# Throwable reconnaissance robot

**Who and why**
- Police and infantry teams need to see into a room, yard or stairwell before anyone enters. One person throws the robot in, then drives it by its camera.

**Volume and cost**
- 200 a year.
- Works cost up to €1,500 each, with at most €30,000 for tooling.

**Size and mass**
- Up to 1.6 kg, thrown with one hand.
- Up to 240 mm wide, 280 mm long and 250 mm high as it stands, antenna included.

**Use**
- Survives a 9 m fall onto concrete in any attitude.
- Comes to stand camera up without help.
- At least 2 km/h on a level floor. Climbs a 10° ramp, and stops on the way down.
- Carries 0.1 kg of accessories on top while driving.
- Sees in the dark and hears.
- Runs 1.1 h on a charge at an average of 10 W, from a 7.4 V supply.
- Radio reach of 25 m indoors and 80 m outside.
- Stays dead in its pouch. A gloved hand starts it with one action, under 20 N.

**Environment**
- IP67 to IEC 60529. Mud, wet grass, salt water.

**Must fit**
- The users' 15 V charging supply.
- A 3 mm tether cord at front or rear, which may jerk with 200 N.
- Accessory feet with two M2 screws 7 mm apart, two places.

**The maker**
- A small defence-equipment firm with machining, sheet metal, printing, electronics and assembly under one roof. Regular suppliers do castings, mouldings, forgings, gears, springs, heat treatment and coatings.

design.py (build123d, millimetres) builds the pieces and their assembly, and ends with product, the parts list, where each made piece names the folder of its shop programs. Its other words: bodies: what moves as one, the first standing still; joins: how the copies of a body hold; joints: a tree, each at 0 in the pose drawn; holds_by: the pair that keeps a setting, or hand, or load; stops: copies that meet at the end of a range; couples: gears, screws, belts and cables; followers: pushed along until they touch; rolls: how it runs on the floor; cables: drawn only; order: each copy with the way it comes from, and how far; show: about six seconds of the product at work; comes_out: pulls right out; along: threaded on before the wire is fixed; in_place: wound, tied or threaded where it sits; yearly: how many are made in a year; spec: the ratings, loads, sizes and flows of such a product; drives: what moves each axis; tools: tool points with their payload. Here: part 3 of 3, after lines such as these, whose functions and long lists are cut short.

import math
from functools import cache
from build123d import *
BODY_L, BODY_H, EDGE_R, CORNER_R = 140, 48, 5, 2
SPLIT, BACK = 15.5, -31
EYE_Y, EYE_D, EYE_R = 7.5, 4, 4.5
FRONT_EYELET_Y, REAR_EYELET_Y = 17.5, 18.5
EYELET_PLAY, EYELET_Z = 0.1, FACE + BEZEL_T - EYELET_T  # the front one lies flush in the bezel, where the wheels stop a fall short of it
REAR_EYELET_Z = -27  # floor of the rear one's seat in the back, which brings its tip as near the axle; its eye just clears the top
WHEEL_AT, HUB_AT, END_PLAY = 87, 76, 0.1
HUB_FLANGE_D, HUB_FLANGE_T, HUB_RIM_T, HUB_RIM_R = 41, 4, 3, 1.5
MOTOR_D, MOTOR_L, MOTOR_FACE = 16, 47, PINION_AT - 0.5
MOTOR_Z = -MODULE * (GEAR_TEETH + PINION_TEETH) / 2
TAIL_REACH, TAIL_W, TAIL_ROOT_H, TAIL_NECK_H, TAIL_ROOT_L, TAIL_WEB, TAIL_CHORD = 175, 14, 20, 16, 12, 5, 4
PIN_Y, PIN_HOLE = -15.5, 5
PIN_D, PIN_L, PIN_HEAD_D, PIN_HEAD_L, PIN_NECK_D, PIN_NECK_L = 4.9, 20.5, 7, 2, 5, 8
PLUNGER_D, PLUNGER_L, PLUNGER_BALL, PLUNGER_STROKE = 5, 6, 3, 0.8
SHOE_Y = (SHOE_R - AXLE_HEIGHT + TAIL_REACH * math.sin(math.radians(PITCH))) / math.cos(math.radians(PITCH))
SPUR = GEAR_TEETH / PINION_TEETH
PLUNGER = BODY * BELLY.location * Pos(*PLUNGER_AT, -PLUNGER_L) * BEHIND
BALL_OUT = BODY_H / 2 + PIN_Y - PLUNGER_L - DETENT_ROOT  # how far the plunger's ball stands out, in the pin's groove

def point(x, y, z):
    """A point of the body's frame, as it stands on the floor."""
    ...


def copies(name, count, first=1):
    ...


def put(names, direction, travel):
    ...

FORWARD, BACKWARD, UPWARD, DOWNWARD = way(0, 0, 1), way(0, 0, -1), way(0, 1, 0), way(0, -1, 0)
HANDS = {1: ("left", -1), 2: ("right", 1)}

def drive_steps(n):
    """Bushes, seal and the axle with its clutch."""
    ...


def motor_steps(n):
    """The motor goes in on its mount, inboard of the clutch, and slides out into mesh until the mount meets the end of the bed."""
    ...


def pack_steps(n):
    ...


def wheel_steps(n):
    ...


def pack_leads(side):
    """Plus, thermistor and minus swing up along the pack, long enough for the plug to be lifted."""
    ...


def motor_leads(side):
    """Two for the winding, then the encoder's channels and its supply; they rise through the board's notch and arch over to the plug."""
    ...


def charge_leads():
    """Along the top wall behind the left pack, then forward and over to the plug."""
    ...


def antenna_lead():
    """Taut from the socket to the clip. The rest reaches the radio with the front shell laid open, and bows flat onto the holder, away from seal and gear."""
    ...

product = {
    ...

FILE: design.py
    # Every screw is set with thread locker. Wheel screws take 2 N m, a mount's screws 0.5; a bracket only steadies the motor's can, at 0.1.
    "joins": [
        *[[f"Wheel-{n}", f"Hub-{n}", "overmould"] for n in HANDS],
        *[[name, "Rear shell-1", "glue"] for name in copies("Axle bush", 2) + copies("Wheel bush", 2)],
        *[[name, "Rear shell-1", "press"] for name in copies("Shaft seal", 2)],
        *[[f"Motor bracket-{n}", f"Gearmotor-{n}", "clamp"] for n in HANDS],
        *[[name, f"Battery-{n}", "glue"] for n in HANDS for name in (f"Battery pad-{n}", f"Battery liner-{n}", *copies("Battery cushion", 2, 2 * n - 1))],
        *[[f"Battery liner-{n}", f"Battery tray-{n}", "glue"] for n in HANDS],
        ["Lead clip-1", "Battery holder-2", "glue"],
        *[[f"Window tape-{n}", other, "glue"] for n in HANDS for other in ("Front shell-1", f"Lamp window-{n}")],
        *[[name, "Front shell-1", "glue"] for name in (*copies("Light pipe", 2), "Light sensor lens-1", "Microphone membrane-1")],
        *[[name, "Main board-1", "solder"] for name in ("Camera-1", "Radio module-1", "Stacking socket-1", *copies("Lamp contact", 2))],
        *[[name, "Interface board-1", "solder"] for name in ("Stacking header-1", "Charge lead socket-1", *copies("Battery socket", 2), *copies("Motor socket", 2))],
        *[[f"{name} plug-{n + 1}", f"{name} socket-{n + 1}", "press"] for name, count in (("Battery", 2), ("Motor", 2), ("Charge lead", 1)) for n in range(count)],
        ["Coax socket-1", "Antenna cartridge-1", "press"], ["Whip pin-1", "Whip-1", "crimp"],
        ["Antenna tip-1", "Whip-1", "glue"], ["Charge cap-1", "Charge socket-1", "press"], ["Magnet-1", "Switch pin-1", "glue"], ["Pull ring-1", "Switch pin-1", "linked"],
    ],
    # 70 N on a 16 mm circle in 90 degree seats holds 0.56 N m without friction and 0.65 greased, against the drive's 0.4.
    "joints": [
        *[{"name": f"{hand} wheel", "type": "hinge", "on": "body", "moves": f"{hand} wheel", "at": point(side * HUB_AT, 0, 0), "axis": [1, 0, 0]} for hand, side in HANDS.values()],
        *[{"name": f"{hand} pinion", "type": "hinge", "on": "body", "moves": f"{hand} pinion", "at": point(side * MOTOR_FACE, 0, MOTOR_Z), "axis": [1, 0, 0]} for hand, side in HANDS.values()],
        # The pin pulls right out and stays with the operator; its range ends with the tip still in the hole
        {"name": "switch pin", "type": "slide", "on": "body", "moves": "switch pin", "at": point(0, PIN_Y, BACK), "axis": BACKWARD, "range": [0, PIN_L - 1.5],
         "comes_out": True, "holds_by": ["Plunger ball-1", "Switch pin-1"]},
        {"name": "detent", "type": "slide", "on": "body", "moves": "detent", "at": list(PLUNGER.position), "axis": DOWNWARD, "range": [BALL_OUT - PLUNGER_STROKE, BALL_OUT]},
    ],
    "followers": [{"joint": "detent", "between": ["Plunger ball-1", "Switch pin-1"], "toward": -1}],
    "stops": [{"joint": "switch pin", "at": 0, "between": ["Switch pin-1", "Rear shell-1"]}],
    "couples": [{"follows": f"{hand} pinion", "drive": f"{hand} wheel", "ratio": -SPUR, "between": [f"Pinion-{n}", f"Clutch gear-{n}"]} for n, (hand, _) in HANDS.items()],
    # 9,800 rpm unloaded and 4 mN m through 35:1 and 2:1 at 72%; the driver's 1.25 A limit sets the peak.
    # The tail's weight reacts 0.25 N m: in reverse and when braking, the controller eases the torque as the gyro sees the tail lift.
    "drives": [{"joint": f"{hand} wheel", "by": [f"Gearmotor-{n}", f"Gearmotor shaft-{n}"], "rated": 0.2, "peak": 0.4, "speed": 840} for n, (hand, _) in HANDS.items()],
    "rolls": {"along": [0, -1, 0], "wheels": [[f"{hand} wheel", f"Wheel-{n}"] for n, (hand, _) in HANDS.items()]},
    "tools": [{"on": "Rear shell-1", "at": point(0, BODY_H / 2, 0), "payload_kg": 0.1}],
    # BAT: 7.4 V from both packs in parallel, with a 2 A fuse each, by the pack leads to the interface board and up the stacking connector.
    # CHARGE: 15 V, 0.55 A from the charge socket by the charge lead, a diode and the stacking connector to the main board's charger, which gives BAT
    # 8.4 V, 0.83 A. It runs with the robot off, and stops while either pack's thermistor is under 0 or over 40 C.
    # STANDBY: 3.3 V, 0.1 mA from BAT for the Hall switch; the switch pin is the stop, and its magnet opens VM and all that hangs on it.
    # VM: BAT behind the power switch, 3.2 A. Each motor: a bridge of the main board's driver, with its own dead time and 1.25 A limit, by its motor lead.
    # 5 V: 0.9 A from a 2 A converter on VM, for camera and radio (soldered on) and both lamp boards (sprung contacts, one switch a colour).
    # 3.3 V: 0.1 A from a regulator on 5 V, for controller, gyro, light sensor, microphone and both encoders (motor leads, timer inputs).
    # Antenna: 50 ohm lead from the radio to the coax socket.
    "cables": [*pack_leads(-1), *pack_leads(1), *motor_leads(-1), *motor_leads(1), *charge_leads(), antenna_lead()],
    "order": [
        {"put": ["Rear shell-1"]}, *drive_steps(1), *drive_steps(2), *motor_steps(1), *motor_steps(2),
        put(copies("Motor bracket", 2), FORWARD, 40), put(copies("Bracket screw", 8), FORWARD, 45),
        put(copies("Port O-ring", 2), BACKWARD, 5), put(["Charge socket-1", "Vent-1"], BACKWARD, 15), put("Charge cap-1", BACKWARD, 10),
        # The switch pin is home before a pack is plugged in, so the robot stays off.
        {"group": "pin", "steps": [{"put": ["Switch pin-1"]}, put("Magnet-1", FORWARD, 10), {"put": ["Pull ring-1"], "in_place": "opened"}]},
        put("@pin", BACKWARD, 25), put(["Plunger-1", "Plunger ball-1"], DOWNWARD, 10),
        {"group": "cartridge", "steps": [{"put": ["Antenna cartridge-1"]}, put("Coax socket-1", UPWARD, 12), put("Cartridge O-ring-1", DOWNWARD, 10)]},
        put("@cartridge", UPWARD, 15),
        *pack_steps(1), *pack_steps(2), {"group": "holder", "steps": [{"put": ["Battery holder-2"]}, put("Lead clip-1", [1, 0, 0], 5)]},
        put("Battery holder-1", FORWARD, 40), put("@holder", FORWARD, 40), put(copies("Holder screw", 4) + copies("Standoff", 4), FORWARD, 45),
        {"group": "interface", "steps": [
            {"put": ["Interface board-1"]}, put(["Stacking header-1", "Charge lead socket-1", *copies("Battery socket", 2), *copies("Motor socket", 2)], FORWARD, 10)]},
        put("@interface", FORWARD, 30), put(copies("Interface board screw", 4), FORWARD, 25),
        put(["Charge lead plug-1", *copies("Motor plug", 2), *copies("Battery plug", 2)], FORWARD, 20), put("Shell seal-1", FORWARD, 10),
        {"group": "main board", "steps": [
            {"put": ["Main board-1"]}, put(copies("Lamp contact", 2), FORWARD, 10), put(["Radio module-1", "Stacking socket-1"], BACKWARD, 10),
            put(["Camera-1", "Microphone boot-1"], FORWARD, 10), put(copies("Camera screw", 2), BACKWARD, 10)]},
        {"group": "face", "steps": [
            {"put": ["Front shell-1"]}, put(copies("Window tape", 2), FORWARD, 10), put(copies("Lamp window", 2), FORWARD, 10),
            put([*copies("Light pipe", 2), "Light sensor lens-1", "Glass O-ring-1"], FORWARD, 12), put("Camera glass-1", FORWARD, 10), put("Bezel-1", FORWARD, 10),
            put(copies("Bezel screw", 4), FORWARD, 10), put("Eyelet-1", FORWARD, 10), put(copies("Front eyelet screw", 2), FORWARD, 15),
            put("Microphone membrane-1", BACKWARD, 20), put(copies("Lamp board", 2), BACKWARD, 20), put(copies("Lamp screw", 4), BACKWARD, 20),
            put("@main board", BACKWARD, 25), put(copies("Main board screw", 5), BACKWARD, 15)]},
        put("@face", FORWARD, 20), put(copies("Shell screw", 4), BACKWARD, 55),
        {"group": "antenna", "steps": [{"put": ["Whip pin-1"]}, put("Whip-1", UPWARD, 10), put("Whip O-ring-1", UPWARD, 140), put("Antenna base-1", UPWARD, 140), put("Antenna tip-1", UPWARD, 20)]},
        put(["Base O-ring-1", "Whip seat-1"], UPWARD, 5), put("@antenna", UPWARD, 10), put(copies("Antenna screw", 2) + copies("Blanking screw", 4), UPWARD, 15),
        *wheel_steps(1), *wheel_steps(2), put("Eyelet-2", BACKWARD, 10), put(copies("Rear eyelet screw", 2), BACKWARD, 10),
        put("Tail arm-1", BACKWARD, 10), put(copies("Tail sleeve", 4), BACKWARD, 10), put(copies("Tail washer", 4), BACKWARD, 10), put(copies("Tail screw", 4), BACKWARD, 15),
        put("Tail weight-1", [1, 0, 0], 20), put("Tapped tail weight-1", [-1, 0, 0], 25), put("Weight screw-1", [1, 0, 0], 30),
    ],
    "show": [
        {"move": {"switch pin": PIN_L - 1.5}, "seconds": 0.7}, {"light": True, "seconds": 0.5}, {"move": {"roll": 350}, "seconds": 2},
        {"move": {"left wheel": 180, "right wheel": -180}, "seconds": 1.3}, {"move": {"roll": 0}, "seconds": 1.5},
    ],
    "spec": {"grams": 1200, "volts": 7.4, "watts": 10, "ip": 67, "run_hours": 1.1, "loads": [
        {"on": "Hub-2", "newtons": 18500, "way": [0, 0, 1], "at": point(WHEEL_AT - 1, 0, 0)}, {"on": "Hub-1", "newtons": 40000, "way": [1, 0, 0], "at": point(-HUB_AT - HUB_FLANGE_T, 0, 0)},
        {"on": "Eyelet-1", "newtons": 200, "way": FORWARD, "at": point(0, FRONT_EYELET_Y + EYE_Y, EYELET_Z)},
        {"on": "Eyelet-2", "newtons": 200, "way": BACKWARD, "at": point(0, REAR_EYELET_Y + EYE_Y, REAR_EYELET_Z)},
        {"on": "Tail arm-1", "newtons": 100, "way": [1, 0, 0], "at": point(0, SHOE_Y, -TAIL_REACH)}]},
}
